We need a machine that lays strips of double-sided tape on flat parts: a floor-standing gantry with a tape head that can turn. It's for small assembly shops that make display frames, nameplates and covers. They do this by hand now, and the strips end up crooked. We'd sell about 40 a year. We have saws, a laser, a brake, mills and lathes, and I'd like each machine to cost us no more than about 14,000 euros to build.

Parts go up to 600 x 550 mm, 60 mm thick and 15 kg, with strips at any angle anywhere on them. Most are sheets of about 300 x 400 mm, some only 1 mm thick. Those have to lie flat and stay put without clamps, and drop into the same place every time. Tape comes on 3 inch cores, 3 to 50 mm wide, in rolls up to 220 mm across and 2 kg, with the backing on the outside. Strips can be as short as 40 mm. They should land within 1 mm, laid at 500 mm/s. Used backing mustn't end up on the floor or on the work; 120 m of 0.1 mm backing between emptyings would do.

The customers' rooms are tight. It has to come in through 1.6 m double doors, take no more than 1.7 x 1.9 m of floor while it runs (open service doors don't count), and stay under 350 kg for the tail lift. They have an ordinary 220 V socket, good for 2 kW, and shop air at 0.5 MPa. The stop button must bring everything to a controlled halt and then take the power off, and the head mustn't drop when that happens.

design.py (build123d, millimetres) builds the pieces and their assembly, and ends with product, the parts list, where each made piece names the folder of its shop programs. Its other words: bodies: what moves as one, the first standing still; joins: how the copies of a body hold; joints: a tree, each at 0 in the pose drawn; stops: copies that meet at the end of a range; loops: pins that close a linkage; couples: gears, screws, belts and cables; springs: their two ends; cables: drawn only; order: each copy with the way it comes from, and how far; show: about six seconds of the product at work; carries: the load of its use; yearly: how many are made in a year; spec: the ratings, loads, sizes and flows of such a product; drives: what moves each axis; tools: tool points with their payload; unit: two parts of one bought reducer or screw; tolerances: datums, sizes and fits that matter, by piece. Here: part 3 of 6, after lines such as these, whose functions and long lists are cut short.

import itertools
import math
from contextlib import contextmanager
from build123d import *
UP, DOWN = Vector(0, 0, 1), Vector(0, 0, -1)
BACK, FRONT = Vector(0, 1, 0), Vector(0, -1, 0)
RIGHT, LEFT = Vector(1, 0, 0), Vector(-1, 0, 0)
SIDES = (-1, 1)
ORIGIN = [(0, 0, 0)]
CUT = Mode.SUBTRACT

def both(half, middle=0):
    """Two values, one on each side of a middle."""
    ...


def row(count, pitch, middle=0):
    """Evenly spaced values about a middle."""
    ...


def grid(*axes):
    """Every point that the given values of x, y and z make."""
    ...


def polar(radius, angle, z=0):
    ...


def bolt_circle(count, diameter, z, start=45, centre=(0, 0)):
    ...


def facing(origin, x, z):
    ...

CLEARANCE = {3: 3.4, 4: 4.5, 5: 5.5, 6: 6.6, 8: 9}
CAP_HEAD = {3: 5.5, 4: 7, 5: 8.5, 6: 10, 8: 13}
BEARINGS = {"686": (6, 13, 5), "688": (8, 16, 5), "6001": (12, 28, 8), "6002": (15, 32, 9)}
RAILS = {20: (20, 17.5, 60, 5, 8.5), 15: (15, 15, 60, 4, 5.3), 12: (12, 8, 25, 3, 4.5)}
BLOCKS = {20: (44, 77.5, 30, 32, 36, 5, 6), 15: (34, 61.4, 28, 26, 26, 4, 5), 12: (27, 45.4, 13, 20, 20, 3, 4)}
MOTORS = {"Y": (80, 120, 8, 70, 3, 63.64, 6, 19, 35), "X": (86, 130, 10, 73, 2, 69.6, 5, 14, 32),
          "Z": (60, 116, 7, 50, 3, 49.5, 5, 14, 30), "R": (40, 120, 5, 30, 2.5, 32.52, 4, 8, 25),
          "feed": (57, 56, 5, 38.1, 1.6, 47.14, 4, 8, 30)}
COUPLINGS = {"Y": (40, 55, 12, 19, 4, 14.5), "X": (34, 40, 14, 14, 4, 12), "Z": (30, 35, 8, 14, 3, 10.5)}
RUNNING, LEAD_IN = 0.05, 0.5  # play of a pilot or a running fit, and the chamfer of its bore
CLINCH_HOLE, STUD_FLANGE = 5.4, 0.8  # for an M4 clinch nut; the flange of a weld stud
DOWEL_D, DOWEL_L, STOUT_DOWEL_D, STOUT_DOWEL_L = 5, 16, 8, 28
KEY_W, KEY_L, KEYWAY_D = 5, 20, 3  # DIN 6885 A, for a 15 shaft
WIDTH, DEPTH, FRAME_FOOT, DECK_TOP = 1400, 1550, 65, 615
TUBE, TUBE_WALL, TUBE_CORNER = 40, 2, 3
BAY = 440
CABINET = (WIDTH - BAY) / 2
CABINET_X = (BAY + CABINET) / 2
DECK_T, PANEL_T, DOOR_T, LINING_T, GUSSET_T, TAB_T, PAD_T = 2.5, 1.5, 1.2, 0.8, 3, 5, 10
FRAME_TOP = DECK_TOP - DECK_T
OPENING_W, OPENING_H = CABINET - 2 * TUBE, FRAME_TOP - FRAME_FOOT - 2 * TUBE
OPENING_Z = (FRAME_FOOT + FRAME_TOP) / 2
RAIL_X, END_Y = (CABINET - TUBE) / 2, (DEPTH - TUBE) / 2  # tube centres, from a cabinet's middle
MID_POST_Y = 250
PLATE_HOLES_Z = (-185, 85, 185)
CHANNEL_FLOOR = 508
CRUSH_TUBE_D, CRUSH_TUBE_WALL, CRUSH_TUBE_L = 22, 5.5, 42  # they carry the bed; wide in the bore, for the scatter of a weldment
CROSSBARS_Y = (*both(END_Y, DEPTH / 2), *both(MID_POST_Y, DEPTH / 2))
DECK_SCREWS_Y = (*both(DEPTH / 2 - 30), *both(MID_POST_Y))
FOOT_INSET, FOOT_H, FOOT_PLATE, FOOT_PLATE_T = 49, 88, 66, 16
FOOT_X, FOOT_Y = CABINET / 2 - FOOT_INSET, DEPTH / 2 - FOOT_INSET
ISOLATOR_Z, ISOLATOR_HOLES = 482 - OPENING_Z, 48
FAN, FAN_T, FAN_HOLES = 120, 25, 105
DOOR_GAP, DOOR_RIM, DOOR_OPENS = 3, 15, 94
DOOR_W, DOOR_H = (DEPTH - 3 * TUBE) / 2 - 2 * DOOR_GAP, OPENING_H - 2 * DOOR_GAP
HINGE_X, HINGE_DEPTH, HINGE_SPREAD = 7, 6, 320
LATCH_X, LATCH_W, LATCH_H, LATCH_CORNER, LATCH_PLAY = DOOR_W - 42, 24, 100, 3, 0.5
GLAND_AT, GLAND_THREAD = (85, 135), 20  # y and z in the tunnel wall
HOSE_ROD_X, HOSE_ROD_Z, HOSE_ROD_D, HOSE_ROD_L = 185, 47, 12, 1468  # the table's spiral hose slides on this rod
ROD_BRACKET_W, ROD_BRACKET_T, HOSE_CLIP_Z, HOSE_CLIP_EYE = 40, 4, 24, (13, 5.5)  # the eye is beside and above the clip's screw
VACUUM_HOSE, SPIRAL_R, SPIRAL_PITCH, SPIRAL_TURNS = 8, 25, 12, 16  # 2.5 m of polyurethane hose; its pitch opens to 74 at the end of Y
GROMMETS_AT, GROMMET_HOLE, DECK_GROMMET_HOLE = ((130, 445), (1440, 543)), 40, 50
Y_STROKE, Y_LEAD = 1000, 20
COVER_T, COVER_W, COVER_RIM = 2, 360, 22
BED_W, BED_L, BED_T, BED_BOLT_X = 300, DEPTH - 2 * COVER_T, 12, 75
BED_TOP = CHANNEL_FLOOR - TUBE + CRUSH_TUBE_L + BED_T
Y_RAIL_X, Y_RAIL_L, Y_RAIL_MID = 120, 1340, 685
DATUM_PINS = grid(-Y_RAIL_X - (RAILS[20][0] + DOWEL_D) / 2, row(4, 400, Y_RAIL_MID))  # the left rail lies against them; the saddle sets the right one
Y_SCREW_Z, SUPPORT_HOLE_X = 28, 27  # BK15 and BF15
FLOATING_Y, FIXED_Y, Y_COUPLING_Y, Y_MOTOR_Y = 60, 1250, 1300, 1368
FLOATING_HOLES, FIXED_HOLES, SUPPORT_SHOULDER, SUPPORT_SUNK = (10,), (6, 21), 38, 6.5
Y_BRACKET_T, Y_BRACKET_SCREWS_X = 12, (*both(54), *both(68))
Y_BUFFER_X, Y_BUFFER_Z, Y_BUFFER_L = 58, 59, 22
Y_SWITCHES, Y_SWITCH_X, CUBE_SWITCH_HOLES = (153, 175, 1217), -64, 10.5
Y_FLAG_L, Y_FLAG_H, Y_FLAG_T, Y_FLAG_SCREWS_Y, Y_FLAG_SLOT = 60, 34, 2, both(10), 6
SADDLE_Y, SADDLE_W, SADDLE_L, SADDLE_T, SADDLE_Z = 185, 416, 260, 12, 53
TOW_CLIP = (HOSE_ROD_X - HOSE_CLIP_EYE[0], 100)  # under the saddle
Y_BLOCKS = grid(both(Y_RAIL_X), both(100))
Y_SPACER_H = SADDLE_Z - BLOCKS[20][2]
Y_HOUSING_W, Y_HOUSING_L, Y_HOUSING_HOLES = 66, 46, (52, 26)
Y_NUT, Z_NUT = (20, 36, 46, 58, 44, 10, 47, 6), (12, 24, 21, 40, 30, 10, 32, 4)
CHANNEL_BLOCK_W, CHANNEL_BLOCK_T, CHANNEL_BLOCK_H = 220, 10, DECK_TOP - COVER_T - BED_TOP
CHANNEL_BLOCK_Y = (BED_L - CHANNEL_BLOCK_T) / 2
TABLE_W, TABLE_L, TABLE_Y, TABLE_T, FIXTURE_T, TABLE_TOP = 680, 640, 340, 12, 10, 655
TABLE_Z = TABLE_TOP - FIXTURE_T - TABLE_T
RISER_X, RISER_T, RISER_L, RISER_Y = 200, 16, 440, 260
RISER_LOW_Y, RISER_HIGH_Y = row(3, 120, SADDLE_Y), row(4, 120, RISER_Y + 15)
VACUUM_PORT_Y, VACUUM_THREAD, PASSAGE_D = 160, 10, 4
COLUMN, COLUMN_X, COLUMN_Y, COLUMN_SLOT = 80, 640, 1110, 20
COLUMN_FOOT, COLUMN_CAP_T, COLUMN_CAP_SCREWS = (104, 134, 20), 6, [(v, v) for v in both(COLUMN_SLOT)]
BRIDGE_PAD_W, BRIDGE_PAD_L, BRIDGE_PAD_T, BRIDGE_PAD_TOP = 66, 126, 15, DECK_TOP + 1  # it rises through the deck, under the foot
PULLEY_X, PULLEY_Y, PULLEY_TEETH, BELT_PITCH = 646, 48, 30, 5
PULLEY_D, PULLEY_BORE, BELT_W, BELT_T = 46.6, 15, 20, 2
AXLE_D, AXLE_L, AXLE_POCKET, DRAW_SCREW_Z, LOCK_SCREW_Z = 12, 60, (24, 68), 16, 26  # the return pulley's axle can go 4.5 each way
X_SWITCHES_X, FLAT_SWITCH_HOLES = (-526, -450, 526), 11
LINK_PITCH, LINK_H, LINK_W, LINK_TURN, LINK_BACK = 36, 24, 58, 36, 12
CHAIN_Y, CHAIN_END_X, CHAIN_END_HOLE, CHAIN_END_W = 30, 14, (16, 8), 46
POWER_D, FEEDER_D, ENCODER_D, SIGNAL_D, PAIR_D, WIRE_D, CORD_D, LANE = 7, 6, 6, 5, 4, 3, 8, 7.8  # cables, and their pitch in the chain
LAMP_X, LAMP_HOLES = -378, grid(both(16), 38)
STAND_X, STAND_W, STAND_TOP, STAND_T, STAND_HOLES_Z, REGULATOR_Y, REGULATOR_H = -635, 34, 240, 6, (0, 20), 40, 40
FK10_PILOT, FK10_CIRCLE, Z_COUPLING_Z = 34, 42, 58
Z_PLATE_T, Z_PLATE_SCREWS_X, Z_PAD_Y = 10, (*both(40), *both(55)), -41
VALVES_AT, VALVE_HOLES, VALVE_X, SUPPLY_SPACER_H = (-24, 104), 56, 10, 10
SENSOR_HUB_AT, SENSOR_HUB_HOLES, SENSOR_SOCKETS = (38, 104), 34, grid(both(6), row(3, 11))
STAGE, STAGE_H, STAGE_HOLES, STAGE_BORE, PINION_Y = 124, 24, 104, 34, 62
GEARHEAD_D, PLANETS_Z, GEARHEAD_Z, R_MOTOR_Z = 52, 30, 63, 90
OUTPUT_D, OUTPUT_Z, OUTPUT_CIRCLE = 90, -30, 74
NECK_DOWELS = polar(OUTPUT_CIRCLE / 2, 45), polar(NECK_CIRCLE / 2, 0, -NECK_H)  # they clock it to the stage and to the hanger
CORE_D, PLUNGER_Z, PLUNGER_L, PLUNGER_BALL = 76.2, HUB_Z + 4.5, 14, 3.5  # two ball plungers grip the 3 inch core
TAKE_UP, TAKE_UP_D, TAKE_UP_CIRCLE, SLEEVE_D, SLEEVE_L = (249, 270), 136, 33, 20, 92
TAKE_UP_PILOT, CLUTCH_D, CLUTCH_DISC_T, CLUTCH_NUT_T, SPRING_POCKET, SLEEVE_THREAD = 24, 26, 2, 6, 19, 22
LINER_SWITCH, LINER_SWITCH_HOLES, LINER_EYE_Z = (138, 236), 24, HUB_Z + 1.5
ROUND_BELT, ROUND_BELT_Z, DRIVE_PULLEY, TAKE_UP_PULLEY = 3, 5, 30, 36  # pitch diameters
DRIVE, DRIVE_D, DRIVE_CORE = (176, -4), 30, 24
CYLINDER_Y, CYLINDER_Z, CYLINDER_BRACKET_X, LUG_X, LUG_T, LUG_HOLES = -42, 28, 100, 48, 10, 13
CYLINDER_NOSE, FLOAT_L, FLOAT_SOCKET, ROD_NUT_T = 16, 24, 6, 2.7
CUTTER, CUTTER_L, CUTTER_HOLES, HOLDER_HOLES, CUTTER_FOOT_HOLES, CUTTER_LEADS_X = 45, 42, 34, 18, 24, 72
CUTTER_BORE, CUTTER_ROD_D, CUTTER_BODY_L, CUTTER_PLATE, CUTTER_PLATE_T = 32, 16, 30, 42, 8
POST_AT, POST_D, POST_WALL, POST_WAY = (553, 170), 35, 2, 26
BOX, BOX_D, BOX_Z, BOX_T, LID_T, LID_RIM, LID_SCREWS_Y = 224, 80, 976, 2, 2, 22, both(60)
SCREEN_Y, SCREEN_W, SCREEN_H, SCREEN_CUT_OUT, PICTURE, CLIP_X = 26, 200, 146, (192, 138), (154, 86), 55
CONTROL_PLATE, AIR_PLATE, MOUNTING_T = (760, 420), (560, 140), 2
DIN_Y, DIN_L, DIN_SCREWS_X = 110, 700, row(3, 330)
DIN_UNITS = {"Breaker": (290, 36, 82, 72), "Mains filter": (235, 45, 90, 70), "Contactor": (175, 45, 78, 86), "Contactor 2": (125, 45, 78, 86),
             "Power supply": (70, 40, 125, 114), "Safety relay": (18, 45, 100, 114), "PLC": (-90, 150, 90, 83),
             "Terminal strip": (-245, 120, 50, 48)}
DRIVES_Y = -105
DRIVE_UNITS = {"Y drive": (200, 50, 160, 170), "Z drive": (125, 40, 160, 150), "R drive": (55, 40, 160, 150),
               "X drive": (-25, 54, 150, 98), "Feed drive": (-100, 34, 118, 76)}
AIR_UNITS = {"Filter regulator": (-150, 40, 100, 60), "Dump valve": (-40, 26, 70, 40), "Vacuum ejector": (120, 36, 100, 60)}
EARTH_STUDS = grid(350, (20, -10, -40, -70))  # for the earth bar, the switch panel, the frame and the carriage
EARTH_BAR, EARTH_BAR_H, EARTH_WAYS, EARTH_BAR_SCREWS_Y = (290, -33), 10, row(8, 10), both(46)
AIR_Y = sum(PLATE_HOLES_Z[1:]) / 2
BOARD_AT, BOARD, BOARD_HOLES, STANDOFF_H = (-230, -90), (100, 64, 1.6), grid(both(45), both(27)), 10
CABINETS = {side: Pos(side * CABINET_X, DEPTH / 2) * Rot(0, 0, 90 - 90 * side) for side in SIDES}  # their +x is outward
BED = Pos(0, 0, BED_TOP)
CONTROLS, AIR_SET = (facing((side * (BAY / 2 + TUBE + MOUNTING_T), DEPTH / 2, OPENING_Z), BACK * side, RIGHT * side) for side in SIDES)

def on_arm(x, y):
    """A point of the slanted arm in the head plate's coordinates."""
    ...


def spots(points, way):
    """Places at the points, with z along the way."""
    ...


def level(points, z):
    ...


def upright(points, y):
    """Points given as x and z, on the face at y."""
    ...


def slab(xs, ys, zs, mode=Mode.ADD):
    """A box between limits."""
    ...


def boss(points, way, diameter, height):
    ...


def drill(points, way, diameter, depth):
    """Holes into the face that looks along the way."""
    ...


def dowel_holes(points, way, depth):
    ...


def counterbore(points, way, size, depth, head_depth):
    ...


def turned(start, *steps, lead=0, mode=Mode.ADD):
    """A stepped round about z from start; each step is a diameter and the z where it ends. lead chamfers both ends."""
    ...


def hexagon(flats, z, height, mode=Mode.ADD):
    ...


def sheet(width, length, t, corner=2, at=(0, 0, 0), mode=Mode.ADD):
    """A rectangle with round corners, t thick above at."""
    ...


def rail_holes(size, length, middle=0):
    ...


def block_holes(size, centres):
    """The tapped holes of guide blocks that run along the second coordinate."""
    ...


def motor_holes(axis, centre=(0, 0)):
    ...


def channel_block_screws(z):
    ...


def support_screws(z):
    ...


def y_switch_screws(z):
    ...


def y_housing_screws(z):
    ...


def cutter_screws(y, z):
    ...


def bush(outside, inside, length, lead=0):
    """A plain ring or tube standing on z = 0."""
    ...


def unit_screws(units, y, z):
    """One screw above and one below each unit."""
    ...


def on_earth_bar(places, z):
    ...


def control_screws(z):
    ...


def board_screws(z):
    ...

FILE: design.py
# ================================================================ bought pieces: fasteners and bearings
def make_cap_screw(size, length):
    with BuildPart() as part:
        turned(-length, (size, 0), (CAP_HEAD[size], size), lead=0.1 * size)
        hexagon(0.8 * size, size, -0.55 * size, CUT)
    return part.part


def make_button_screw(size, length):
    with BuildPart() as part:
        with BuildSketch(Plane.XZ):
            Polygon((0, -length), (size / 2, -length), (size / 2, 0), (0.95 * size, 0), (0.86 * size, 0.22 * size), (0.4 * size, 0.55 * size), (0, 0.55 * size), align=None)
        revolve(axis=Axis.Z)
        hexagon(0.6 * size, 0.55 * size, -0.3 * size, CUT)
    return part.part


def make_countersunk_screw(size, length):
    with BuildPart() as part:
        with BuildSketch(Plane.XZ):
            Polygon((0, -length), (size / 2, -length), (size / 2, -0.62 * size), (1.12 * size, 0), (0, 0), align=None)
        revolve(axis=Axis.Z)
        hexagon(0.65 * size, 0, -0.44 * size, CUT)
    return part.part


def make_hex_screw(size, length):
    with BuildPart() as part:
        turned(-length, (size, 0.7 * size), lead=0.1 * size)
        hexagon(1.75 * size, 0, 0.7 * size)
    return part.part


def make_set_screw(size, length):
    with BuildPart() as part:
        turned(-length, (size, 0), lead=0.1 * size)
        hexagon(0.5 * size, 0, -0.48 * size, CUT)
    return part.part


def nut(size, flats, height, crown=0):
    with BuildPart() as part:
        hexagon(flats, 0, height)
        if crown:
            boss([(0, 0, height)], UP, flats - 2, crown)
        drill(ORIGIN, DOWN, size, height + crown)
    return part.part


def rod(start, *steps, lead=0):
    with BuildPart() as part:
        turned(start, *steps, lead=lead)
    return part.part


def make_clinch_nut():
    with BuildPart() as part:
        turned(-0.9, (CLINCH_HOLE, 0), (7.9, 2))
        drill([(0, 0, 2)], UP, 4, 3)
    return part.part


def make_slot_nut():
    with BuildPart() as part:
        with BuildSketch():
            half = [(3.9, -0.5), (3.9, -4), (9.5, -4), (9.5, -7), (5.5, -11)]
            Polygon(*half[::-1], *[(-x, y) for x, y in half], align=None)
        extrude(amount=10, both=True)
        drill(ORIGIN, BACK, 8, 11)
    return part.part


def make_column_cap():
    with BuildPart() as part:
        sheet(COLUMN, COLUMN, COLUMN_CAP_T, 3)
        with Locations(*level(COLUMN_CAP_SCREWS, COLUMN_CAP_T)):
            CounterSinkHole(CLEARANCE[8] / 2, 8.96, counter_sink_angle=90)  # ISO 10642 M8
    return part.part


def make_inner_ring(number):
    bore, outside, width = BEARINGS[number]
    return bush(bore + 0.32 * (outside - bore), bore, width)


def make_outer_ring(number):
    bore, outside, width = BEARINGS[number]
    return bush(outside, bore + 0.32 * (outside - bore) + 0.4, width)


def make_plunger_body():
    """z = 0 is the bore of the tape's core."""
    with BuildPart() as part:
        turned(-PLUNGER_L - 0.5, (6, -0.5), lead=0.5)
        drill(ORIGIN, UP, PLUNGER_BALL + RUNNING, PLUNGER_BALL)
        hexagon(3, -PLUNGER_L - 0.5, 2.5, CUT)
    return part.part


def make_plunger_ball():
    with BuildPart() as part, Locations((0, 0, -PLUNGER_BALL / 2)):
        Sphere(PLUNGER_BALL / 2)
    return part.part


def make_clutch_nut():
    """One sets the liner's pull, and a second locks it."""
    with BuildPart() as part:
        add(bush(32, SLEEVE_D, CLUTCH_NUT_T, 0.5))
        with PolarLocations(16, 4):
            Box(4, 4, 2 * CLUTCH_NUT_T, mode=CUT)
    return part.part


def make_key():
    with BuildPart() as part:
        with BuildSketch():
            SlotOverall(KEY_L, KEY_W)
        extrude(amount=KEY_W)
    return part.part


# ================================================================ bought pieces: guides and drives
def rail_section(size, grown=0):
    width, height = RAILS[size][:2]
    with BuildSketch(Plane.XZ) as section:
        Rectangle(width + 2 * grown, height + grown, align=(Align.CENTER, Align.MIN))
        with Locations(*grid(both(width / 2 + 1), 0.6 * height)):
            Circle(1 + 0.14 * height - grown, mode=CUT)
    return section.sketch


def profile_rail(size, length):
    _, height, _, screw, sunk = RAILS[size]
    with BuildPart() as part:
        extrude(rail_section(size), length / 2, both=True)
        counterbore(grid(0, rail_holes(size, length), height), UP, screw, height, sunk)
    return part.part


def guide_block(size):
    width, length, top, _, _, thread, depth = BLOCKS[size]
    with BuildPart() as part:
        slab(both(width / 2), both(0.33 * length), (0.2 * top, top))
        slab(both(width / 2 - 0.5), both(length / 2), (0.2 * top, top - 0.6))  # ball returns and end seals
        extrude(rail_section(size, RUNNING), length, both=True, mode=CUT)
        drill(level(block_holes(size, [(0, 0)]), top), UP, thread, depth)
    return part.part


def rotor_steps(axis, gap=0):
    """Shaft with encoder disc, brake disc where there is one, and magnets; with a gap, the room for them."""
    frame, length, flange_t, _, _, _, _, shaft, out = MOTORS[axis]
    discs = [(0.5 * frame, 7 - length, 9 - length), *[(0.7 * frame, 24 - length, 28 - length)] * (axis == "Z"), (0.6 * frame, -0.66 * length, -flange_t - 5)]
    journal, steps = shaft + gap / 4, []
    for diameter, start, end in discs:
        steps += [(journal, start - gap), (diameter + 2 * gap, end + gap)]
    return (4 - length - gap, *steps, (journal, out))


def motor_plugs(axis):
    """Where the power lead, the encoder lead and Z's brake lead leave."""
    frame, length = MOTORS[axis][:2]
    return grid(0, frame / 2 + 10, (-0.5 * length, 9 - length, *[28 - length] * (axis == "Z")))


def motor(axis):
    frame, length, flange_t, pilot, pilot_h, pitch, screw, _, _ = MOTORS[axis]
    relief = frame - pitch + CAP_HEAD[screw] + 2
    with BuildPart() as part:
        sheet(frame, frame, flange_t, frame / 16, (0, 0, -flange_t))
        for across, start, end in ((frame - 1, flange_t, length), (frame, flange_t + 8, 0.68 * length), (frame, 0.7 * length, length - 2)):
            with BuildSketch(Plane.XY.offset(-start)):
                Rectangle(across, across)
                with GridLocations(frame, frame, 2, 2):
                    RectangleRounded(relief, relief, CAP_HEAD[screw] / 2, mode=CUT)
            extrude(amount=start - end)
        boss(ORIGIN, UP, pilot - RUNNING, pilot_h)
        for _, y, z in motor_plugs(axis):
            slab(both(7), (frame / 2 - 1, y), both(7, z))
        drill(level(motor_holes(axis), 0), UP, CLEARANCE[screw], flange_t)
        turned(*rotor_steps(axis, 0.4), mode=CUT)
    return part.part


def rotor(axis):
    with BuildPart() as part:
        turned(*rotor_steps(axis))
        if axis in ("feed", "R"):
            slab(both(4), (3.5, 5), (3, MOTORS[axis][8]), CUT)  # flat for a set screw
    return part.part


def coupling_screws(axis):
    _, length, _, _, _, x = COUPLINGS[axis]
    return grid(x, 4, (6, length - 6))


def coupling(axis):
    outside, length, first, second, screw, x = COUPLINGS[axis]
    with BuildPart() as part:
        turned(0, (outside, length / 2 - 3), (outside - 2, length / 2 + 3), (outside, length))
        drill(ORIGIN, DOWN, first, length / 2)
        drill([(0, 0, length)], UP, second, length / 2)
        for ends in ((0, length / 2 - 4), (length / 2 + 4, length)):
            slab((0, outside), both(0.6), ends, CUT)
        drill(coupling_screws(axis), FRONT, CAP_HEAD[screw] + 0.6, outside)
        drill(coupling_screws(axis), BACK, CLEARANCE[screw], 4)
        drill(coupling_screws(axis), BACK, screw, outside)
    return part.part


def ball_nut(screw, body, length, outside, flats, t, circle, size):
    with BuildPart() as part:
        turned(-t, (outside, 0), (body - RUNNING, length))
        slab(both(outside), both(flats / 2), (-t, length), Mode.INTERSECT)
        drill([(0, 0, -t)], DOWN, screw + 2 * RUNNING, length + t)
        drill(bolt_circle(4, circle, 0), UP, CLEARANCE[size], t)
    return part.part


def screw_support(length, holes):
    """BK15 or BF15; the screw runs along z, and y is down."""
    with BuildPart() as part:
        slab(both(35), (Y_SCREW_Z - SUPPORT_SHOULDER, Y_SCREW_Z), (0, length))
        slab(both(20), (-20, 0), (0, length))
        turned(0, (24, 3), (32, length - 3), (24, length), mode=CUT)
        counterbore(grid(both(SUPPORT_HOLE_X), Y_SCREW_Z - SUPPORT_SHOULDER, holes), FRONT, 6, SUPPORT_SHOULDER, SUPPORT_SUNK)
    return part.part


def support_bearing(bore, start, *steps):
    """What turns in a screw support: inner rings, collars and lock nut."""
    with BuildPart() as part:
        turned(start, *steps)
        drill([(0, 0, start)], DOWN, bore, steps[-1][1] - start)
    return part.part


def make_z_support():
    with BuildPart() as part:
        sheet(42, 42, 10, 5)
        boss(ORIGIN, DOWN, FK10_PILOT - RUNNING, 17)
        turned(-17, (17, -13), (26, 5), (17, 10), mode=CUT)
        drill(bolt_circle(4, FK10_CIRCLE, 0), DOWN, CLEARANCE[4], 10)
    return part.part


def toothed_wheel(bore):
    with BuildPart() as part:
        turned(-12.5, (52, -11), (PULLEY_D, 11), (52, 12.5))
        drill(bolt_circle(PULLEY_TEETH, PULLEY_D - 1, 11, 0), UP, 3, 22)
        drill([(0, 0, 12.5)], UP, bore, 25)
    return part.part


def make_pulley():
    """A set screw bears on the key."""
    with BuildPart() as part:
        add(toothed_wheel(PULLEY_BORE))
        turned(-18.5, (26, 18.5))
        drill([(0, 0, 18.5)], UP, PULLEY_BORE, 37)
        slab(both(KEY_W / 2), (KEYWAY_D - PULLEY_BORE / 2 - KEY_W - 0.3, 0), both(18.5), CUT)
        drill(ORIGIN, BACK, 4, PULLEY_D / 2)
    return part.part


def make_return_hub():
    """The inner rings and spacers of the return pulley."""
    end = DRAW_SCREW_Z - 2.6
    return support_bearing(AXLE_D, -end, (20, -12.55), (17, 12.55), (20, end))


def make_x_belt():
    with BuildPart() as part:
        with BuildSketch():
            SlotCenterToCenter(2 * PULLEY_X, PULLEY_D + 2 * BELT_T)
            SlotCenterToCenter(2 * PULLEY_X, PULLEY_D, mode=CUT)
        extrude(amount=BELT_W / 2, both=True)
    return part.part


def make_round_belt():
    """Round the drive roller at the origin and the take-up pulley on the x axis."""
    span = (Vector(TAKE_UP) - Vector(on_arm(*DRIVE))).length
    near, far = DRIVE_PULLEY / 2, TAKE_UP_PULLEY / 2
    angle = math.degrees(math.acos((near - far) / span))
    a, d = (Vector(polar(near, side * angle)) for side in SIDES)
    b, c = (Vector(span, 0) + Vector(polar(far, side * angle)) for side in SIDES)
    with BuildPart() as part:
        with BuildLine() as path:
            Line(a, b)
            ThreePointArc(b, (span + far, 0), c)
            Line(c, d)
            ThreePointArc(d, (-near, 0), a)
        with BuildSketch(Plane(a, x_dir=UP, z_dir=b - a)):
            Circle(ROUND_BELT / 2)
        sweep(path=path.wire())
    return part.part

def make_stage_case():
    """The planet stage lies in its boss."""
    with BuildPart() as part:
        sheet(STAGE, STAGE, STAGE_H, 8, (0, 0, -STAGE_H))
        boss([(0, PINION_Y, -STAGE_H)], UP, GEARHEAD_D, STAGE_H + GEARHEAD_Z)
        turned(-STAGE_H, (OUTPUT_D + 0.4, -22), (94, -14), (105, -4), (STAGE_BORE + 6.1, 0), mode=CUT)
        drill([(0, PINION_Y, -4)], UP, 22, 10)
        drill([(0, PINION_Y, GEARHEAD_Z)], UP, 12.1, GEARHEAD_Z + 4)
        drill([(0, PINION_Y, GEARHEAD_Z)], UP, 37, GEARHEAD_Z - PLANETS_Z)
        drill(grid(both(STAGE_HOLES / 2), both(STAGE_HOLES / 2), 0), UP, 6, 18)
    return part.part


def make_stage_table():
    """Output flange, crossed-roller ring and gear."""
    with BuildPart() as part:
        turned(OUTPUT_Z, (OUTPUT_D, -21.95), (93.9, -13.9), (103, -4.05), (STAGE_BORE + 6, -0.5))
        drill(ORIGIN, UP, STAGE_BORE, -OUTPUT_Z)
        drill(bolt_circle(4, OUTPUT_CIRCLE, OUTPUT_Z, 0), DOWN, 5, 12)
        dowel_holes(level(NECK_DOWELS[:1], OUTPUT_Z), DOWN, DOWEL_L / 2 + 1)
    return part.part


def make_gearhead():
    with BuildPart() as part:
        turned(GEARHEAD_Z, (GEARHEAD_D, R_MOTOR_Z))
        turned(GEARHEAD_Z, (37, R_MOTOR_Z - 4), (MOTORS["R"][3], R_MOTOR_Z), mode=CUT)
        drill(level(motor_holes("R"), R_MOTOR_Z), UP, 4, 9)
        drill([(GEARHEAD_D / 2, 0, R_MOTOR_Z - 10)], RIGHT, 7, 10)  # a key reaches the input hub here
    return part.part


def make_sun_gear():
    """With the hub that takes the motor's shaft."""
    with BuildPart() as part:
        turned(PLANETS_Z + 10, (8, GEARHEAD_Z - 3), (20, R_MOTOR_Z - 4.5))
        drill([(0, 0, R_MOTOR_Z)], UP, MOTORS["R"][7], MOTORS["R"][8] + 1)
        drill([(10, 0, R_MOTOR_Z - 10)], RIGHT, 4, 10)
    return part.part


def make_stage_pinion():
    """With the planet carrier."""
    with BuildPart() as part:
        turned(-13.9, (20.6, -4.1), (12, PLANETS_Z + 0.1), (36, GEARHEAD_Z - 3.1))
        drill([(0, 0, GEARHEAD_Z)], UP, 8.2, GEARHEAD_Z - PLANETS_Z - 9)
    return part.part


def make_chain_link():
    """Eyes at x = 0, pins a pitch further on."""
    r, side_t, bars = LINK_H / 2, 2.5, both(5, LINK_PITCH / 2)
    with BuildPart() as part:
        for side in SIDES:
            outer, middle, inner = (side * (LINK_W / 2 - k * side_t) for k in range(3))
            slab((0, bars[1]), (outer, middle + side * 0.2), both(r))
            slab(bars, (outer, inner), both(r))
            slab((bars[0], LINK_PITCH), (middle, inner), both(r))
            boss([(0, outer, 0)], FRONT * side, LINK_H - 0.4, side_t - 0.2)
            drill([(0, outer, 0)], BACK * side, 8.2, side_t)
            boss([(LINK_PITCH, inner, 0)], BACK * side, LINK_H - 0.4, side_t)
            boss([(LINK_PITCH, middle, 0)], BACK * side, 8, side_t - 0.5)
        for z in both(r - 1.25):
            slab(bars, both(LINK_W / 2), both(1.25, z))
    return part.part


def make_chain_end():
    with BuildPart() as part:
        slab((-CHAIN_END_HOLE[0] - 8, LINK_PITCH / 2 - 5), both(CHAIN_END_W / 2), (-LINK_H / 2, 2.5 - LINK_H / 2))
        drill(grid(-CHAIN_END_HOLE[0], both(CHAIN_END_HOLE[1]), 0), UP, CLEARANCE[4], LINK_H)
    return part.part


def make_cable_clamp():
    """It clips over the tail of a chain end and grips the bundle"""
    tail, floor = both(2, -CHAIN_END_HOLE[0] - 6), -LINK_H / 2
    with BuildPart() as part:
        slab(tail, both(CHAIN_END_W / 2 + 3), (floor, 10))
        slab(tail, both(CHAIN_END_W / 2), (floor, floor + 2.5), CUT)
        slab(tail, both(2.5 * LANE + POWER_D / 2), both((LANE + POWER_D) / 2), CUT)
    return part.part


# ================================================================ bought pieces: air
PRESS_PORTS, CUTTER_PORTS = grid(0, 10, (-8, -52)), grid(CUTTER / 2, (-7, -20), 0)  # the cutter's ports look up the arm, out of the way of the depth screws' key
PRESS_REED, THROTTLE_OUTLET = (0, 14, -32), (16, 0, 7)


def make_press_cylinder():
    with BuildPart() as part:
        turned(-60, (18, 0), (10, CYLINDER_NOSE))
        for _, _, z in PRESS_PORTS:
            sheet(18.4, 20, 16, 3, (0, 0, z - 8))
        slab(both(3), (8, PRESS_REED[1]), both(7, PRESS_REED[2]))  # reed switch
        turned(-40, (16, -22), (5.1, CYLINDER_NOSE), mode=CUT)
        drill(PRESS_PORTS, BACK, 5, 5)
    return part.part


def make_cutter_cylinder():
    with BuildPart() as part:
        slab(both(CUTTER / 2), (-CUTTER_BODY_L, 0), both(CUTTER / 2))
        fillet(part.edges().filter_by(Axis.Y), 2)
        drill([(0, -5, 0)], BACK, CUTTER_BORE, 13)
        drill([(0, -5, 0)], BACK, CUTTER_ROD_D + 0.1, CUTTER_BODY_L)
        drill([(-x, y, z) for x, y, z in cutter_screws(-4, 0)], BACK, 5.1, CUTTER_BODY_L)
        drill(cutter_screws(0, 0), BACK, 6, 10)
        drill(CUTTER_PORTS, RIGHT, 5, 5)
    return part.part


def make_cutter_rod():
    reach = CUTTER_L - CUTTER_PLATE_T
    with BuildPart() as part:
        slab(both(CUTTER_PLATE / 2), (-CUTTER_L, -reach), both(CUTTER_PLATE / 2))
        boss([(0, -5, 0)], FRONT, CUTTER_BORE - 0.1, 8)
        boss([(0, -5, 0)], FRONT, CUTTER_ROD_D, reach - 5)
        boss([(-x, y, z) for x, y, z in cutter_screws(-6, 0)], FRONT, 5, reach - 6)
        drill(grid(0, -CUTTER_L, both(HOLDER_HOLES / 2)), FRONT, 4, 6)
    return part.part


def make_floating_joint():
    """Its stud is locked in the rod lug below z = 0; a ball inside lets the socket for the rod stray 0.5 and lean 5 degrees."""
    with BuildPart() as part:
        turned(-LUG_T, (5, 4), (14, 16))
        hexagon(8, 0, FLOAT_L)
        drill([(0, 0, FLOAT_L)], UP, 5, FLOAT_SOCKET + 1)
    return part.part


def make_speed_controller():
    """An elbow with a needle on top."""
    with BuildPart() as part:
        turned(-4, (5, 0), (9, 13), (3, 18), (6, 22), lead=0.4)
        boss([THROTTLE_OUTLET], LEFT, 8, THROTTLE_OUTLET[0])
        drill([(0, 0, -4)], DOWN, 2.5, THROTTLE_OUTLET[2] + 5)
        drill([THROTTLE_OUTLET], RIGHT, 2.4, THROTTLE_OUTLET[0])
    return part.part


def make_air_fitting():
    with BuildPart() as part:
        turned(-7, (VACUUM_THREAD, 0), (14, 15), (11, 18), lead=0.4)
        drill([(0, 0, 18)], UP, 6, 25)
    return part.part


def make_valve_manifold():
    """The press valve, on the left, stands on a spacer that shuts it off from the common gallery and has an inlet of its own."""
    with BuildPart() as part:
        sheet(VALVE_HOLES + 12, 34, 12)
        slab(both(8, -VALVE_X), both(17), (12, 12 + SUPPLY_SPACER_H))
        for x, lift in zip(both(VALVE_X), (SUPPLY_SPACER_H, 0)):
            slab(both(7.5, x), both(15), (12, 38 + lift))
            slab(both(6.5, x), both(11), (12, 52 + lift))
        drill(grid(both(VALVE_HOLES / 2), 0, 0), DOWN, CLEARANCE[4], 12)
    return part.part


def make_sensor_hub():
    with BuildPart() as part:
        sheet(SENSOR_HUB_HOLES + 12, 34, 12)
        sheet(24, 34, 20)
        boss(level(SENSOR_SOCKETS, 20), UP, 9, 8)
        drill(grid(both(SENSOR_HUB_HOLES / 2), 0, 0), DOWN, CLEARANCE[4], 12)
    return part.part


def make_press_regulator():
    with BuildPart() as part:
        sheet(26, 26, REGULATOR_H, 3, (0, 0, -REGULATOR_H))
        turned(0, (16, 12), (8, 24))
    return part.part


def make_regulator_knob():
    with BuildPart() as part:
        turned(0, (16, 8), (40, 17), lead=2)
        drill(bolt_circle(5, 44, 17), UP, 14, 9)
    return part.part


# ================================================================ bought pieces: hardware and electrics
def make_levelling_foot():
    with BuildPart() as part:
        with BuildSketch(Plane.XZ):
            Polygon((0, 8), (39, 8), (39, 12), (16, 28), (8, 28), (8, FOOT_H), (0, FOOT_H), align=None)
        revolve(axis=Axis.Z)
        hexagon(22, 28, 8)
    return part.part


def make_frame_leaf():
    """About the hinge's pin; it is cranked round the door's edge."""
    post = -HINGE_X - DOOR_GAP
    with BuildPart() as part:
        slab((post, 4), both(20), (18, 26))
        for side in SIDES:
            slab(both(4), (8 * side, 20 * side), (0, 18))
            boss([(0, 8 * side, 0)], BACK * side, 8, 12)
        boss([(0, -8, 0)], BACK, 4, 16)
    return part.part


def make_door_leaf():
    with BuildPart() as part:
        boss([(0, -7.9, 0)], BACK, 8, 15.8)
        slab((0, 30), both(7.9), (DOOR_T - HINGE_DEPTH, 0))
        drill([(0, -8, 0)], FRONT, 4.1, 16)
    return part.part


def make_latch():
    with BuildPart() as part:
        sheet(LATCH_W + 1, LATCH_H + 1, 3, 3.5, (0, 0, -3))
        sheet(LATCH_W - 0.2, LATCH_H - 0.2, 20, 3)
        sheet(LATCH_W + 8, LATCH_H + 8, 3, 3, (0, 0, DOOR_T))
        sheet(LATCH_W - 8, LATCH_H - 22, 2, 2, (0, 0, -3), CUT)
        turned(8, (14, 14), (10.1, 20), mode=CUT)
    return part.part


def make_latch_cam():
    with BuildPart() as part:
        turned(8, (13.9, 14), (10, TUBE + LATCH_PLAY))
        sheet(70, 18, 3, 8, (25, 0, TUBE + LATCH_PLAY))
    return part.part


def grommet(t, hole=GROMMET_HOLE):
    with BuildPart() as part:
        turned(-3, (1.08 * hole, 0), (hole, t), (1.15 * hole, t + 3), lead=1)
        drill([(0, 0, -3)], DOWN, 0.8 * hole, t + 6)
    return part.part


def make_post_bush():
    with BuildPart() as part:
        turned(-3, (POST_WAY + 6, 0), (POST_WAY + 0.5, PAD_T), lead=1)
        drill([(0, 0, PAD_T)], UP, POST_WAY - 5, PAD_T + 3)
    return part.part


def make_hose_clip():
    """About its screw; the hose runs along y."""
    x, z = HOSE_CLIP_EYE
    with BuildPart() as part:
        slab((-6, x), both(6), (0, 1.5))
        boss([(x, -6, z)], BACK, 2 * z - 0.4, 12)
        drill([(x, 6, z)], BACK, VACUUM_HOSE, 12)
        drill(ORIGIN, DOWN, CLEARANCE[5], 1.5)
    return part.part


def make_gland():
    with BuildPart() as part:
        turned(-10, (GLAND_THREAD, 0), (22, 26), lead=1)
        hexagon(25, 0, 5)
        hexagon(24, 11, 10)
        drill([(0, 0, 26)], UP, 10, 36)
    return part.part


def make_air_inlet():
    with BuildPart() as part:
        turned(-10, (GLAND_THREAD, 0), (12, 24), lead=1)
        hexagon(25, 0, 5)
        drill([(0, 0, 24)], UP, 7, 34)
    return part.part


def make_mains_plug():
    """It lies on the floor, and the cord enters at x = 0."""
    with BuildPart() as part:
        sheet(42, 38, 24, 8, (21, 0, 0))
        for y, z in ((-8, 7), (8, 7), (0, 17)):
            slab((42, 60), both(0.9, y), both(4, z))
    return part.part


def make_earth_lug():
    with BuildPart() as part:
        turned(0, (10, 1))
        slab((0, 8), both(2.5), (0, 1))
        slab((8, 16), both(2.5), (0, 5))
        drill(ORIGIN, DOWN, 5.3, 1)
    return part.part


def make_earth_bar():
    with BuildPart() as part:
        slab(both(5), both(EARTH_BAR_SCREWS_Y[1] + 5), (0, 3))
        slab(both(5), both(EARTH_WAYS[-1] + 5), (0, EARTH_BAR_H))
        drill(grid(0, EARTH_BAR_SCREWS_Y, 0), DOWN, CLEARANCE[4], 3)
    return part.part


def make_clamp_lever():
    with BuildPart() as part:
        turned(0, (6, 19), (13, 38), lead=0.6)
        with BuildSketch(Plane.XZ):
            Polygon((0, 27), (48, 41), (48, 47), (0, 37), align=None)
        extrude(amount=4, both=True)
    return part.part


def make_flat_switch():
    with BuildPart() as part:
        sheet(30, 18, 10, 1, (8, 0, 0))
        drill(grid(0, both(FLAT_SWITCH_HOLES / 2), 10), UP, CLEARANCE[3], 10)
        drill(grid(0, both(FLAT_SWITCH_HOLES / 2), 10), UP, 6, 3.5)
    return part.part


def make_liner_switch():
    """It stands on its foot, and looks along -y at the liner's face."""
    with BuildPart() as part:
        sheet(LINER_SWITCH_HOLES + 8, 10, 3, 1)
        sheet(14, 10, LINER_EYE_Z + 7, 1)
        drill([(0, -5, LINER_EYE_Z)], FRONT, 7, 0.5)
        drill(grid(both(LINER_SWITCH_HOLES / 2), 0, 0), DOWN, CLEARANCE[3], 3)
    return part.part


def make_cube_switch():
    with BuildPart() as part:
        sheet(36, 18, 18, 1, (9, 0, 0))
        drill(grid(0, both(CUBE_SWITCH_HOLES / 2), 0), DOWN, CLEARANCE[3], 18)
    return part.part


def make_barrel_switch():
    with BuildPart() as part:
        turned(-Z_PLATE_T - 2, (8, 16))
        hexagon(12, 0, 3)
    return part.part


def make_signal_lamp():
    with BuildPart() as part:
        slab(both(24), (-25, -22), (28, 60))
        slab(both(24), (-25, 18), (57, 60))
        turned(60, (18, 228), (42, 250), (50, 285))
        drill([(0, 0, 57)], DOWN, 14, 171)
        drill(upright(LAMP_HOLES, -25), FRONT, CLEARANCE[4], 3)
    return part.part


def make_fan():
    with BuildPart() as part:
        sheet(FAN, FAN, FAN_T, 6)
        drill(ORIGIN, DOWN, FAN - 6, FAN_T)
        boss([(0, 0, 2)], UP, 42, FAN_T - 2)
        with Locations((0, 0, FAN_T - 1.5)), PolarLocations(39, 4):
            Box(40, 5, 3)
        with Locations((0, 0, 11)), PolarLocations(36, 7):
            Box(36, 24, 1.5, rotation=(35, 0, 0))
        drill(grid(both(FAN_HOLES / 2), both(FAN_HOLES / 2), 0), DOWN, CLEARANCE[4], FAN_T)
    return part.part


ISOLATOR_SCREWS = grid(both(ISOLATOR_HOLES / 2), both(ISOLATOR_HOLES / 2))


def make_isolator():
    with BuildPart() as part:
        sheet(58, 58, 12, 3)
        sheet(46, 54, 60, 3)
        drill(level(ISOLATOR_SCREWS, 0), DOWN, 4, 12)
    return part.part


def make_isolator_plate():
    with BuildPart() as part:
        sheet(66, 66, 9, 5)
        drill(ORIGIN, DOWN, 8, 9)
        drill(level(ISOLATOR_SCREWS, 9), UP, CLEARANCE[4], 9)
        drill(level(ISOLATOR_SCREWS, 9), UP, 8, 3)
    return part.part


def make_isolator_knob():
    with BuildPart() as part:
        turned(-PANEL_T, (8, 9), (54, 23), lead=1)
        with Locations(Pos(0, 0, 29) * Rot(0, 0, 45)):
            Box(12, 50, 12)
    return part.part


CLIP_Y, SCREEN_FRAME_Y = SCREEN_CUT_OUT[1] / 2 - 0.5, both(50)


def make_touch_panel():
    with BuildPart() as part:
        sheet(SCREEN_W, SCREEN_H, 6, 3)
        sheet(SCREEN_CUT_OUT[0] - 1, 2 * CLIP_Y, 32, 2, (0, 0, -32))
        slab(both(SCREEN_W / 2), SCREEN_FRAME_Y, (5, 6), CUT)
        for x, y in grid(both(CLIP_X), both(CLIP_Y)):
            slab(both(4.1, x), both(3.2, y), (-BOX_T - 18, -BOX_T - 11.8), CUT)  # slots for the clips
    return part.part


def make_panel_clip():
    """It hooks into the touch panel's side, and its screw bears on the inside of the box."""
    with BuildPart() as part:
        slab(both(6), (0, 9), (-18, -6))
        slab(both(4), (-3, 0), (-18, -12))
        boss([(0, 5, 0)], DOWN, 4, 26)
    return part.part


def make_screen_frame():
    with BuildPart() as part:
        slab(both(SCREEN_W / 2), SCREEN_FRAME_Y, (5, 6))
        slab(both(PICTURE[0] / 2), both(PICTURE[1] / 2), (5, 6), CUT)
    return part.part


def cuboid(xs, ys, zs):
    with BuildPart() as part:
        slab(xs, ys, zs)
    return part.part


def make_stop_head():
    with BuildPart() as part:
        turned(0, (20, 8), (38, 20))
        fillet(part.edges().sort_by(Axis.Z)[-1], 6)
    return part.part


def make_din_rail():
    """EN 60715, 35 x 7.5."""
    with BuildPart() as part:
        slab(both(DIN_L / 2), both(17.5), (6.5, 7.5))
        slab(both(DIN_L / 2), both(13.5), (0, 7.5))
        slab(both(DIN_L / 2), both(12.5), (1, 7.5), CUT)
        drill(grid(DIN_SCREWS_X, 0, 0), DOWN, CLEARANCE[4], 1)
    return part.part


def din_unit(name):
    _, width, height, depth = DIN_UNITS[name]
    with BuildPart() as part:
        slab(both(width / 2), both(height / 2), (3, depth - 14))
        slab(both(width / 2), both(height / 2 - 15), (3, depth))
        slab(both(width), both(17.55), (6.45, 7.5), CUT)
        slab(both(width), both(17), (0, 7.5), CUT)
        drill(grid(row(width // 11, 10), both(height / 2 - 7), depth - 14), UP, 5, 3)  # terminals
    return part.part


def plate_unit(_, width, height, depth, fins=0):
    with BuildPart() as part:
        slab(both(width / 2), both(height / 2 + 14), (0, 3))
        slab(both(width / 2), both(height / 2), (0, depth - 6))
        for y in row(3, height / 3):
            slab(both(width / 4), both(height / 8, y), (0, depth))  # sockets
        for z in row(fins, 10, depth / 2):
            slab((width / 2 - 9, width / 2), both(height / 2), both(3, z), CUT)
        drill(grid(0, both(height / 2 + 7), 0), DOWN, CLEARANCE[4], 3)
    return part.part


def make_stop_pad():
    with BuildPart() as part:
        Cone(4.2, 5, 3, align=(Align.CENTER, Align.CENTER, Align.MAX))
    return part.part


# ================================================================ where each copy stands, in the order of assembly
# Screws in motors, rails and everything that moves go in with medium thread lock, except those through acrylic.
PLACES, BODIES, JOINS, JOINTS, BENCHES, SCREWS = {}, {"frame": []}, [], [], [[]], {}
STANDARDS = {"Cap": "ISO4762", "Button": "ISO7380", "Countersunk": "ISO10642", "Set": "ISO4026"}
HERE = [Location()]


def at(points, turn=Location()):
    return [Pos(*point) * turn for point in points]


def high(*heights):
    return [Pos(0, 0, z) for z in heights]


def join(kind, copies, others):
    """Joins each copy to its partner, or all to one."""
    JOINS.extend([a, b, kind] for a, b in zip(copies, itertools.cycle(others)))


class Site:
    """A body, and the coordinates in which its copies, ways and joints are given."""

    def __init__(self, body, frame):
        self.body, self.frame = body, frame

    def moved(self, place):
        return Site(self.body, self.frame * place)

    def point(self, *xyz):
        return [round(v, 4) for v in (self.frame * Pos(*xyz)).position]

    def way(self, way):
        return [round(v, 6) for v in (self.frame * Pos(way)).position - self.frame.position]

    def path(self, *corners):
        return [(self.body, Vector(self.point(*corner))) for corner in corners]

    def copies(self, piece, places=HERE):
        first = len(PLACES.setdefault(piece, []))
        PLACES[piece] += [self.frame * place for place in places]
        names = [f"{piece}-{k + 1}" for k in range(first, len(PLACES[piece]))]
        BODIES.setdefault(self.body, []).extend(names)
        return names

    def step(self, names, way=None, travel=60, **words):
        BENCHES[-1].append({"put": names, **({"from": self.way(way), "travel": travel} if way is not None else {}), **words})
        return names

    def put(self, piece, places=HERE, way=None, travel=60, **words):
        return self.step(self.copies(piece, places), way, travel, **words)

    def screws(self, size, length, points, way, head="Cap", travel=0, path=None):
        piece = f"{head} screw M{size}x{length}"
        SCREWS[piece] = f"{STANDARDS[head]} M{size}x{length}"
        return self.put(piece, spots(points, way), **({"path": path} if path else {"way": way, "travel": max(travel, length + 12)}))

    @contextmanager
    def bench(self, name, way=None, travel=100, **words):
        """What is put inside is built aside, and then comes in as one."""
        BENCHES.append([])
        yield
        steps = BENCHES.pop()
        BENCHES[-1].append({"group": name, "steps": steps})
        self.step(["@" + name], way, travel, **words)

    def joint(self, name, kind, body, axis, point=(0, 0, 0), **words):
        JOINTS.append({"name": name, "type": kind, "on": self.body, "moves": body, "at": self.point(*point), "axis": self.way(axis), **words})
        return Site(body, self.frame)

    def spinning(self, name):
        """A body that turns all round about this site's z."""
        return self.joint(name, "hinge", name, UP)


def fit_motor(name, axis, fixed, turning, place, screw_length):
    _, length, flange_t, _, _, _, screw, _, shaft_length = MOTORS[axis]
    case = fixed.moved(place)
    shaft = Site(turning.body, case.frame).copies(f"{name} rotor")
    case.step(case.copies(f"{name} motor") + shaft, DOWN, shaft_length + 2)
    case.screws(screw, screw_length, level(motor_holes(axis), -flange_t), DOWN, travel=length + screw_length)
    return shaft


def clamp_coupling(site, axis, end, hub, shaft):
    screw = COUPLINGS[axis][4]
    site.screws(screw, 12, [coupling_screws(axis)[end]], BACK)
    join("clamp", hub, shaft)


def fit_bearing(number, inner_site, outer_site, z, way, travel=30, shaft=(), seat=()):
    inner, outer = inner_site.copies(f"Inner ring {number}", high(z)), outer_site.copies(f"Outer ring {number}", high(z))
    inner_site.step(inner + outer, way, travel)
    join("press", inner, shaft)
    join("press", outer, seat)
    return inner, outer


def fit_rail(name, size, length, fixed, sliding, place, blocks_y, screw_length):
    """A rail along the place's y is screwed down, then its blocks slide on from the front."""
    _, height, _, screw, sunk = RAILS[size]
    site = fixed.moved(place)
    site.put(f"{name} rail", HERE, UP)
    site.screws(screw, screw_length, grid(0, rail_holes(size, length), height - sunk), UP)
    for y in sorted(blocks_y, reverse=True):
        Site(sliding.body, site.frame).put(f"{name} block", [Pos(0, y)], FRONT, y + length / 2 + BLOCKS[size][1])


def rivet_nuts(site, points, way, hosts):
    join("crimp", site.put("Rivet nut", spots(points, -way), way, 25), hosts)


def clinch_nuts(site, points, way, host):
    join("press", site.put("Clinch nut", spots(points, way), way, 15), host)


def dowels(site, points, way, host, sunk=DOWEL_L / 2):
    join("press", site.put("Dowel", spots([Vector(point) - way * sunk for point in points], way), way, 20), host)


def earth_nut(site):
    """On a stud; every lug lies on a spot that is left bare."""
    site.put("Earth lug", HERE, UP)
    site.put("Nut M5", high(1), UP)


def earth_screw(site, *path):
    site.put("Earth lug", path=list(path))
    site.screws(5, 10, [(0, 0, 1)], UP, "Button", path=list(path))


FRAME = Site("frame", Location())
STANDING = Rot(90, 0, 0)
ACROSS, HALF_TURN = Rot(0, 0, 90), Rot(0, 0, 180)


def corners(width, height, z):
    """A place in each corner of an opening, with x and y along its sides."""
    return [Pos(x * width / 2, y * height / 2, z) * Rot(0, 0, 90 * k) for k, (x, y) in enumerate(((-1, -1), (1, -1), (1, 1), (-1, 1)))]


def end_face(x, end, z):
    """On the front (-1) or rear (1) of the base; y is up and z inward."""
    return FRAME.moved(facing((x, (1 + end) * DEPTH / 2, z), RIGHT * end, FRONT * end))


def tunnel_side(side):
    return FRAME.moved(facing((side * (BAY - LINING_T) / 2 - LINING_T / 2, 0, 0), BACK, RIGHT))


def weld_cabinet(side):
    """All welds are MIG; the sheets are stitched."""
    cabinet = FRAME.moved(CABINETS[side])

    def rectangle(piece, z, first=None):
        rails = cabinet.put(piece, [Pos(-RAIL_X, 0, z) * Rot(0, 0, 180), Pos(RAIL_X, 0, z)], first)
        ends = cabinet.put("End rail", [Pos(0, end * END_Y, z) * Rot(0, 0, 90 * end) for end in SIDES], UP)
        join("weld", rails + rails[::-1], ends)
        return rails, ends

    low, low_ends = rectangle("Bottom rail", FRAME_FOOT + TUBE / 2)
    join("weld", cabinet.put("Foot plate", [Pos(FOOT_X, end * FOOT_Y, FRAME_FOOT - FOOT_PLATE_T) * Rot(0, 0, 45 * end - 45) for end in SIDES], DOWN), low[1:])
    join("weld", low, cabinet.put("Cabinet floor", high(FRAME_FOOT + TUBE), UP))
    posts = cabinet.put("Frame post", at([(x, y, OPENING_Z) for y in both(END_Y) for x in both(RAIL_X)], STANDING), UP)
    door_post = cabinet.put("Frame post", at([(RAIL_X, 0, OPENING_Z)], STANDING), UP)
    plate_posts = cabinet.put("Plate post", at(grid(-RAIL_X, both(MID_POST_Y), OPENING_Z), STANDING), UP)
    rivet_nuts(cabinet, [(TUBE / 2 - RAIL_X, y, OPENING_Z + z) for z, y in grid(PLATE_HOLES_Z, both(MID_POST_Y))], RIGHT, plate_posts)
    top, top_ends = rectangle("Top rail", FRAME_TOP - TUBE / 2, UP)
    rivet_nuts(cabinet, [(x, y, FRAME_TOP) for y, x in grid(DECK_SCREWS_Y, both(RAIL_X))], UP, top)
    for rails in (low, top):
        join("weld", posts, rails)
        join("weld", door_post, rails[1:])
        join("weld", plate_posts, rails[:1])
    bearers = FRAME.put("Bearer", at(grid(side * CABINET_X, both((BRIDGE_PAD_L + TUBE) / 2, COLUMN_Y), FRAME_TOP - TUBE / 2), ACROSS), UP)
    join("weld", bearers + bearers[::-1], top)
    join("weld", bearers + top[1:], FRAME.put("Bridge pad", [Pos(side * COLUMN_X, COLUMN_Y, BRIDGE_PAD_TOP - BRIDGE_PAD_T) * Rot(0, 0, 90 - 90 * side)], UP))
    if side > 0:
        join("weld", top, FRAME.put("Post pad", [Pos(*POST_AT, FRAME_TOP - PAD_T)], UP))
    for end, below, above in zip(SIDES, low_ends[::side], top_ends[::side]):
        tabs = end_face(side * CABINET_X, end, OPENING_Z).put("Panel tab", corners(OPENING_W, OPENING_H, PANEL_T), DOWN)
        join("weld", tabs, [below, below, above, above])
    wall = FRAME.step(tunnel_side(side).copies("Tunnel wall"), LEFT * side)
    join("weld", [low[0], top[0]], wall)
    return posts[::2][::side] + plate_posts[::side], (posts[1::2], door_post)


def hang_doors(side, posts, door_post):
    for end, post in zip(SIDES, posts):
        name = f"{'left' if side < 0 else 'right'} {'front' if end * side < 0 else 'rear'}"
        jamb = FRAME.moved(CABINETS[side] * facing((CABINET / 2, end * (DEPTH / 2 - TUBE - DOOR_GAP), OPENING_Z), FRONT * end, LEFT))
        door = jamb.joint(f"{name} door", "hinge", f"{name} door", BACK, (HINGE_X, 0, HINGE_DEPTH), range=[0, DOOR_OPENS], after={f"{name} latch": 90})
        stops = corners(DOOR_W + 2 * DOOR_GAP, OPENING_H, DOOR_RIM)[1:3]
        join("weld", jamb.moved(Pos(DOOR_W / 2, 0)).put("Bay gusset", stops, DOWN), door_post)
        pins = at(grid(HINGE_X, both(HINGE_SPREAD / 2), HINGE_DEPTH))
        fixed, moving = jamb.copies("Frame leaf", pins), door.copies("Door leaf", pins)
        for pair in zip(fixed, moving):
            jamb.step(list(pair), DOWN)
        join("weld", fixed, [post])
        leaf = door.put("Door", HERE, DOWN)
        join("weld", moving, leaf)
        yield name, door.moved(Pos(LATCH_X, 0)), leaf


def fit_hose_clip(site):
    site.put("Hose clip", HERE, UP, 20)
    site.screws(5, 10, [(0, 0, 1.5)], UP, "Button")


def fit_hose_rod(crossbars):
    site = FRAME.moved(Pos(HOSE_ROD_X, DEPTH / 2, CHANNEL_FLOOR))
    rivet_nuts(site, grid(0, both(END_Y), 0), UP, crossbars)
    with site.bench("hose rod", UP, 150):
        site.put("Hose rod", [Pos(0, 0, HOSE_ROD_Z) * STANDING])
        for end in SIDES:
            site.put("Rod bracket", [Pos(0, end * END_Y) * Rot(0, 0, 90 + 90 * end)], BACK * end)
            site.screws(5, 12, [(0, end * (HOSE_ROD_L / 2 + ROD_BRACKET_T), HOSE_ROD_Z)], BACK * end, "Button")
        fit_hose_clip(site.moved(facing((SPIRAL_R - HOSE_CLIP_EYE[0], -HOSE_ROD_L / 2, HOSE_CLIP_Z), RIGHT, BACK)))
    site.screws(5, 12, grid(0, both(END_Y), ROD_BRACKET_T), UP, "Button")


def build_base():
    with FRAME.bench("left cabinet"):
        left_posts, left_jambs = weld_cabinet(-1)
    crossbars = FRAME.put("Crossbar", at(grid(0, CROSSBARS_Y, CHANNEL_FLOOR - TUBE / 2), ACROSS), RIGHT)
    join("weld", FRAME.put("Crush tube", at(grid(both(BED_BOLT_X), CROSSBARS_Y, CHANNEL_FLOOR - TUBE)), UP), crossbars)
    ties = FRAME.put("Low tie", at(grid(0, CROSSBARS_Y[:2], FRAME_FOOT + TUBE / 2), ACROSS), RIGHT)
    with FRAME.bench("right cabinet", RIGHT):
        right_posts, right_jambs = weld_cabinet(1)
    for posts in (left_posts, right_posts):
        join("weld", crossbars + ties, posts)
    for end, tie, crossbar in zip(SIDES, ties, crossbars):
        bay = end_face(0, end, (FRAME_FOOT + CHANNEL_FLOOR) / 2)
        join("weld", bay.put("Bay gusset", corners(BAY, CHANNEL_FLOOR - FRAME_FOOT - 2 * TUBE, 12), DOWN), [tie, tie, crossbar, crossbar])
    for name, door, leaf in [*hang_doors(-1, *left_jambs), *hang_doors(1, *right_jambs)]:
        pair = door.copies("Latch") + Site(f"{name} latch", door.frame).copies("Latch cam")
        door.joint(f"{name} latch", "hinge", f"{name} latch", UP, range=[0, 90], holds_by=pair)
        door.step(pair, UP)
        join("snap", pair[:1], leaf)
    fit_hose_rod(crossbars)
    join("press", FRAME.put("Post bush", [Pos(*POST_AT, FRAME_TOP - PAD_T)], DOWN, 20), ["Post pad-1"])
    earth_screw(FRAME.moved(FRAME_LUG), [0, 0, -100], [0, 500, 0])
    for side in SIDES:
        for y in both(FOOT_Y):
            foot = FRAME.moved(CABINETS[side] * Pos(FOOT_X, y))
            with foot.bench(f"foot {len(PLACES.get('Foot pad', [])) + 1}", DOWN):
                foot.put("Levelling foot")
                foot.put("Foot pad", HERE, DOWN)
                foot.put("Foot nut", high(FRAME_FOOT - FOOT_PLATE_T - 8), UP)
        tunnel_side(side).put("Wall grommet", at(GROMMETS_AT), UP, 20)
        inlet = FRAME.moved(spots([(side * (BAY / 2 - LINING_T), *GLAND_AT)], LEFT * side)[0])
        inlet.put("Gland" if side < 0 else "Air inlet", HERE, UP, 20)
        inlet.put("Gland nut", high(-LINING_T - 5), path=[[side * 150, 0, 0], [0, -150, 0]])


def fit_controls():
    controls, air = FRAME.moved(CONTROLS), FRAME.moved(AIR_SET)
    with controls.bench("control plate", path=[[-15, 0, 0], [0, -220, 0], [0, 0, 520]]):
        plate = controls.put("Control plate")
        clinch_nuts(controls, control_screws(-MOUNTING_T), DOWN, plate)
        join("press", controls.put("Standoff", at(board_screws(-MOUNTING_T)), DOWN), plate)
        controls.put("Interface board", [Pos(*BOARD_AT, STANDOFF_H - MOUNTING_T)], UP)
        controls.screws(3, 8, board_screws(STANDOFF_H - MOUNTING_T + BOARD[2]), UP, "Button")
        for place in at(EARTH_STUDS):
            join("press", controls.moved(place).put("Earth stud", high(-MOUNTING_T), DOWN), plate)
            earth_nut(controls.moved(place))
        controls.put("Earth bar", [Pos(*EARTH_BAR)], UP)
        controls.screws(4, 8, on_earth_bar(EARTH_BAR_SCREWS_Y, 3), UP, "Button")
        din_rail = controls.put("DIN rail", [Pos(0, DIN_Y)], UP)
        controls.screws(4, 8, grid(DIN_SCREWS_X, DIN_Y, 1), UP, "Button")
        for name, (x, *_) in DIN_UNITS.items():
            join("snap", controls.put(name.removesuffix(" 2"), [Pos(x, DIN_Y)], UP), din_rail)
        for name, (x, *_) in DRIVE_UNITS.items():
            controls.put(name, [Pos(x, DRIVES_Y)], UP)
        controls.screws(4, 8, unit_screws(DRIVE_UNITS, DRIVES_Y, 3), UP, "Button")
    controls.screws(5, 10, grid(both(MID_POST_Y), PLATE_HOLES_Z[::2], 0), UP, "Button", path=[[-220, 0, 0], [0, -1100, 0]])
    with air.bench("air plate", path=[[15, 0, 0], [0, -220, 0], [0, 0, 300]]):
        clinch_nuts(air, unit_screws(AIR_UNITS, AIR_Y, -MOUNTING_T), DOWN, air.put("Air plate"))
        for name, (x, *_) in AIR_UNITS.items():
            air.put(name, [Pos(x, AIR_Y)], UP)
        air.screws(4, 8, unit_screws(AIR_UNITS, AIR_Y, 3), UP, "Button")
    air.screws(5, 10, grid(both(MID_POST_Y), PLATE_HOLES_Z[1:], 0), UP, "Button", path=[[220, 0, 0], [0, -1100, 0]])

def build_y_axis():
    bed = FRAME.moved(BED)
    table = bed.joint("Y", "slide", "table", BACK, (0, SADDLE_Y, Y_SCREW_Z), range=[0, Y_STROKE])
    along = facing((0, 0, Y_SCREW_Z), RIGHT, BACK)
    line, nut_site = bed.moved(along), table.moved(along)
    screw = line.moved(Pos(0, 0, FIXED_Y)).spinning("Y screw").moved(Pos(0, 0, -FIXED_Y))
    with bed.bench("Y slide", UP, 200):
        dowels(bed, level(DATUM_PINS, 0), UP, bed.put("Bed"), BED_T)
        for x in both(Y_RAIL_X):
            fit_rail("Y", 20, Y_RAIL_L, bed, table, Pos(x, Y_RAIL_MID), {SADDLE_Y + y - Y_RAIL_MID for _, y in Y_BLOCKS}, 20)
        with bed.bench("Y screw", UP):
            face = SADDLE_Y - Y_HOUSING_L / 2
            shaft = screw.copies("Y ball screw")
            screw.step(shaft + nut_site.copies("Y ball nut", high(face)))
            table.put("Y nut housing", [Pos(0, SADDLE_Y, Y_SCREW_Z)], BACK, 1200)
            nut_site.screws(6, 20, bolt_circle(4, Y_NUT[6], face - Y_NUT[5]), DOWN)
            flag = table.moved(facing((-Y_HOUSING_W / 2, SADDLE_Y, Y_SCREW_Z), FRONT, LEFT))
            flag.put("Y flag", HERE, UP)
            flag.screws(4, 8, grid(Y_FLAG_SCREWS_Y, 0, Y_FLAG_T), UP, "Button")
            for name, y, way in (("Floating", FLOATING_Y, DOWN), ("Fixed", FIXED_Y, UP)):
                rings = screw.copies(f"{name} bearing", high(y))
                line.step(line.copies(f"{name} support", high(y)) + rings, way, 90)
                join("press", rings, shaft)  # a push fit, held by the support's lock nut or circlip
            hub_site = screw.moved(Pos(0, 0, Y_COUPLING_Y) * HALF_TURN)
            hub = hub_site.put("Y coupling", HERE, UP)
            clamp_coupling(hub_site, "Y", 0, hub, shaft)
        bed.screws(6, 40, support_screws(SUPPORT_SHOULDER - SUPPORT_SUNK), UP)
        bed.put("Y motor bracket", [Pos(0, Y_MOTOR_Y, Y_SCREW_Z)], UP, 100)
        bed.screws(6, 16, grid(Y_BRACKET_SCREWS_X, Y_MOTOR_Y - Y_BRACKET_T / 2, 6.5 - BED_T), DOWN)
        shaft = fit_motor("Y", "Y", bed, screw, facing((0, Y_MOTOR_Y, Y_SCREW_Z), UP, FRONT), 20)
        clamp_coupling(hub_site, "Y", 1, hub, shaft)
        bed.put("Channel block", at(grid(0, both(CHANNEL_BLOCK_Y, DEPTH / 2))), UP, 100)
        bed.screws(4, 16, channel_block_screws(4.5 - BED_T), DOWN)
        for y, way in ((COVER_T + CHANNEL_BLOCK_T, BACK), (Y_MOTOR_Y - Y_BRACKET_T, FRONT)):
            bed.put("Buffer", spots(grid(both(Y_BUFFER_X), y, Y_BUFFER_Z), way), way, 15)
        bed.put("Y switch", at(grid(Y_SWITCH_X, Y_SWITCHES)), path=[[-10, 0, 0], [0, 0, 80]])
        bed.screws(3, 25, y_switch_screws(18), UP)
        saddle = table.moved(Pos(0, SADDLE_Y, SADDLE_Z))
        saddle.put("Y spacer", at(level(Y_BLOCKS, -Y_SPACER_H)), UP)
        with saddle.bench("saddle", UP):
            saddle.put("Y saddle")
            saddle.put("Riser", at(grid(both(RISER_X), RISER_Y - SADDLE_Y, SADDLE_T)), UP)
            table.screws(6, 25, grid(both(RISER_X), RISER_LOW_Y, SADDLE_Z), DOWN)
            fit_hose_clip(saddle.moved(facing((*TOW_CLIP, 0), LEFT, DOWN)))
        saddle.screws(5, 35, level(block_holes(20, Y_BLOCKS), SADDLE_T - 5), UP)
        saddle.screws(6, 16, y_housing_screws(SADDLE_T - 6), UP)
    bolts = grid(both(BED_BOLT_X), CROSSBARS_Y)
    bed.screws(8, 70, level(bolts, 0), UP)
    bed.put("Washer M8", spots(level(bolts, -BED_T - CRUSH_TUBE_L), DOWN), DOWN, 25)
    bed.put("Lock nut M8", spots(level(bolts, -BED_T - CRUSH_TUBE_L - 1.6), DOWN), DOWN, 25)
    return table.moved(Pos(0, TABLE_Y, TABLE_Z - BED_TOP))
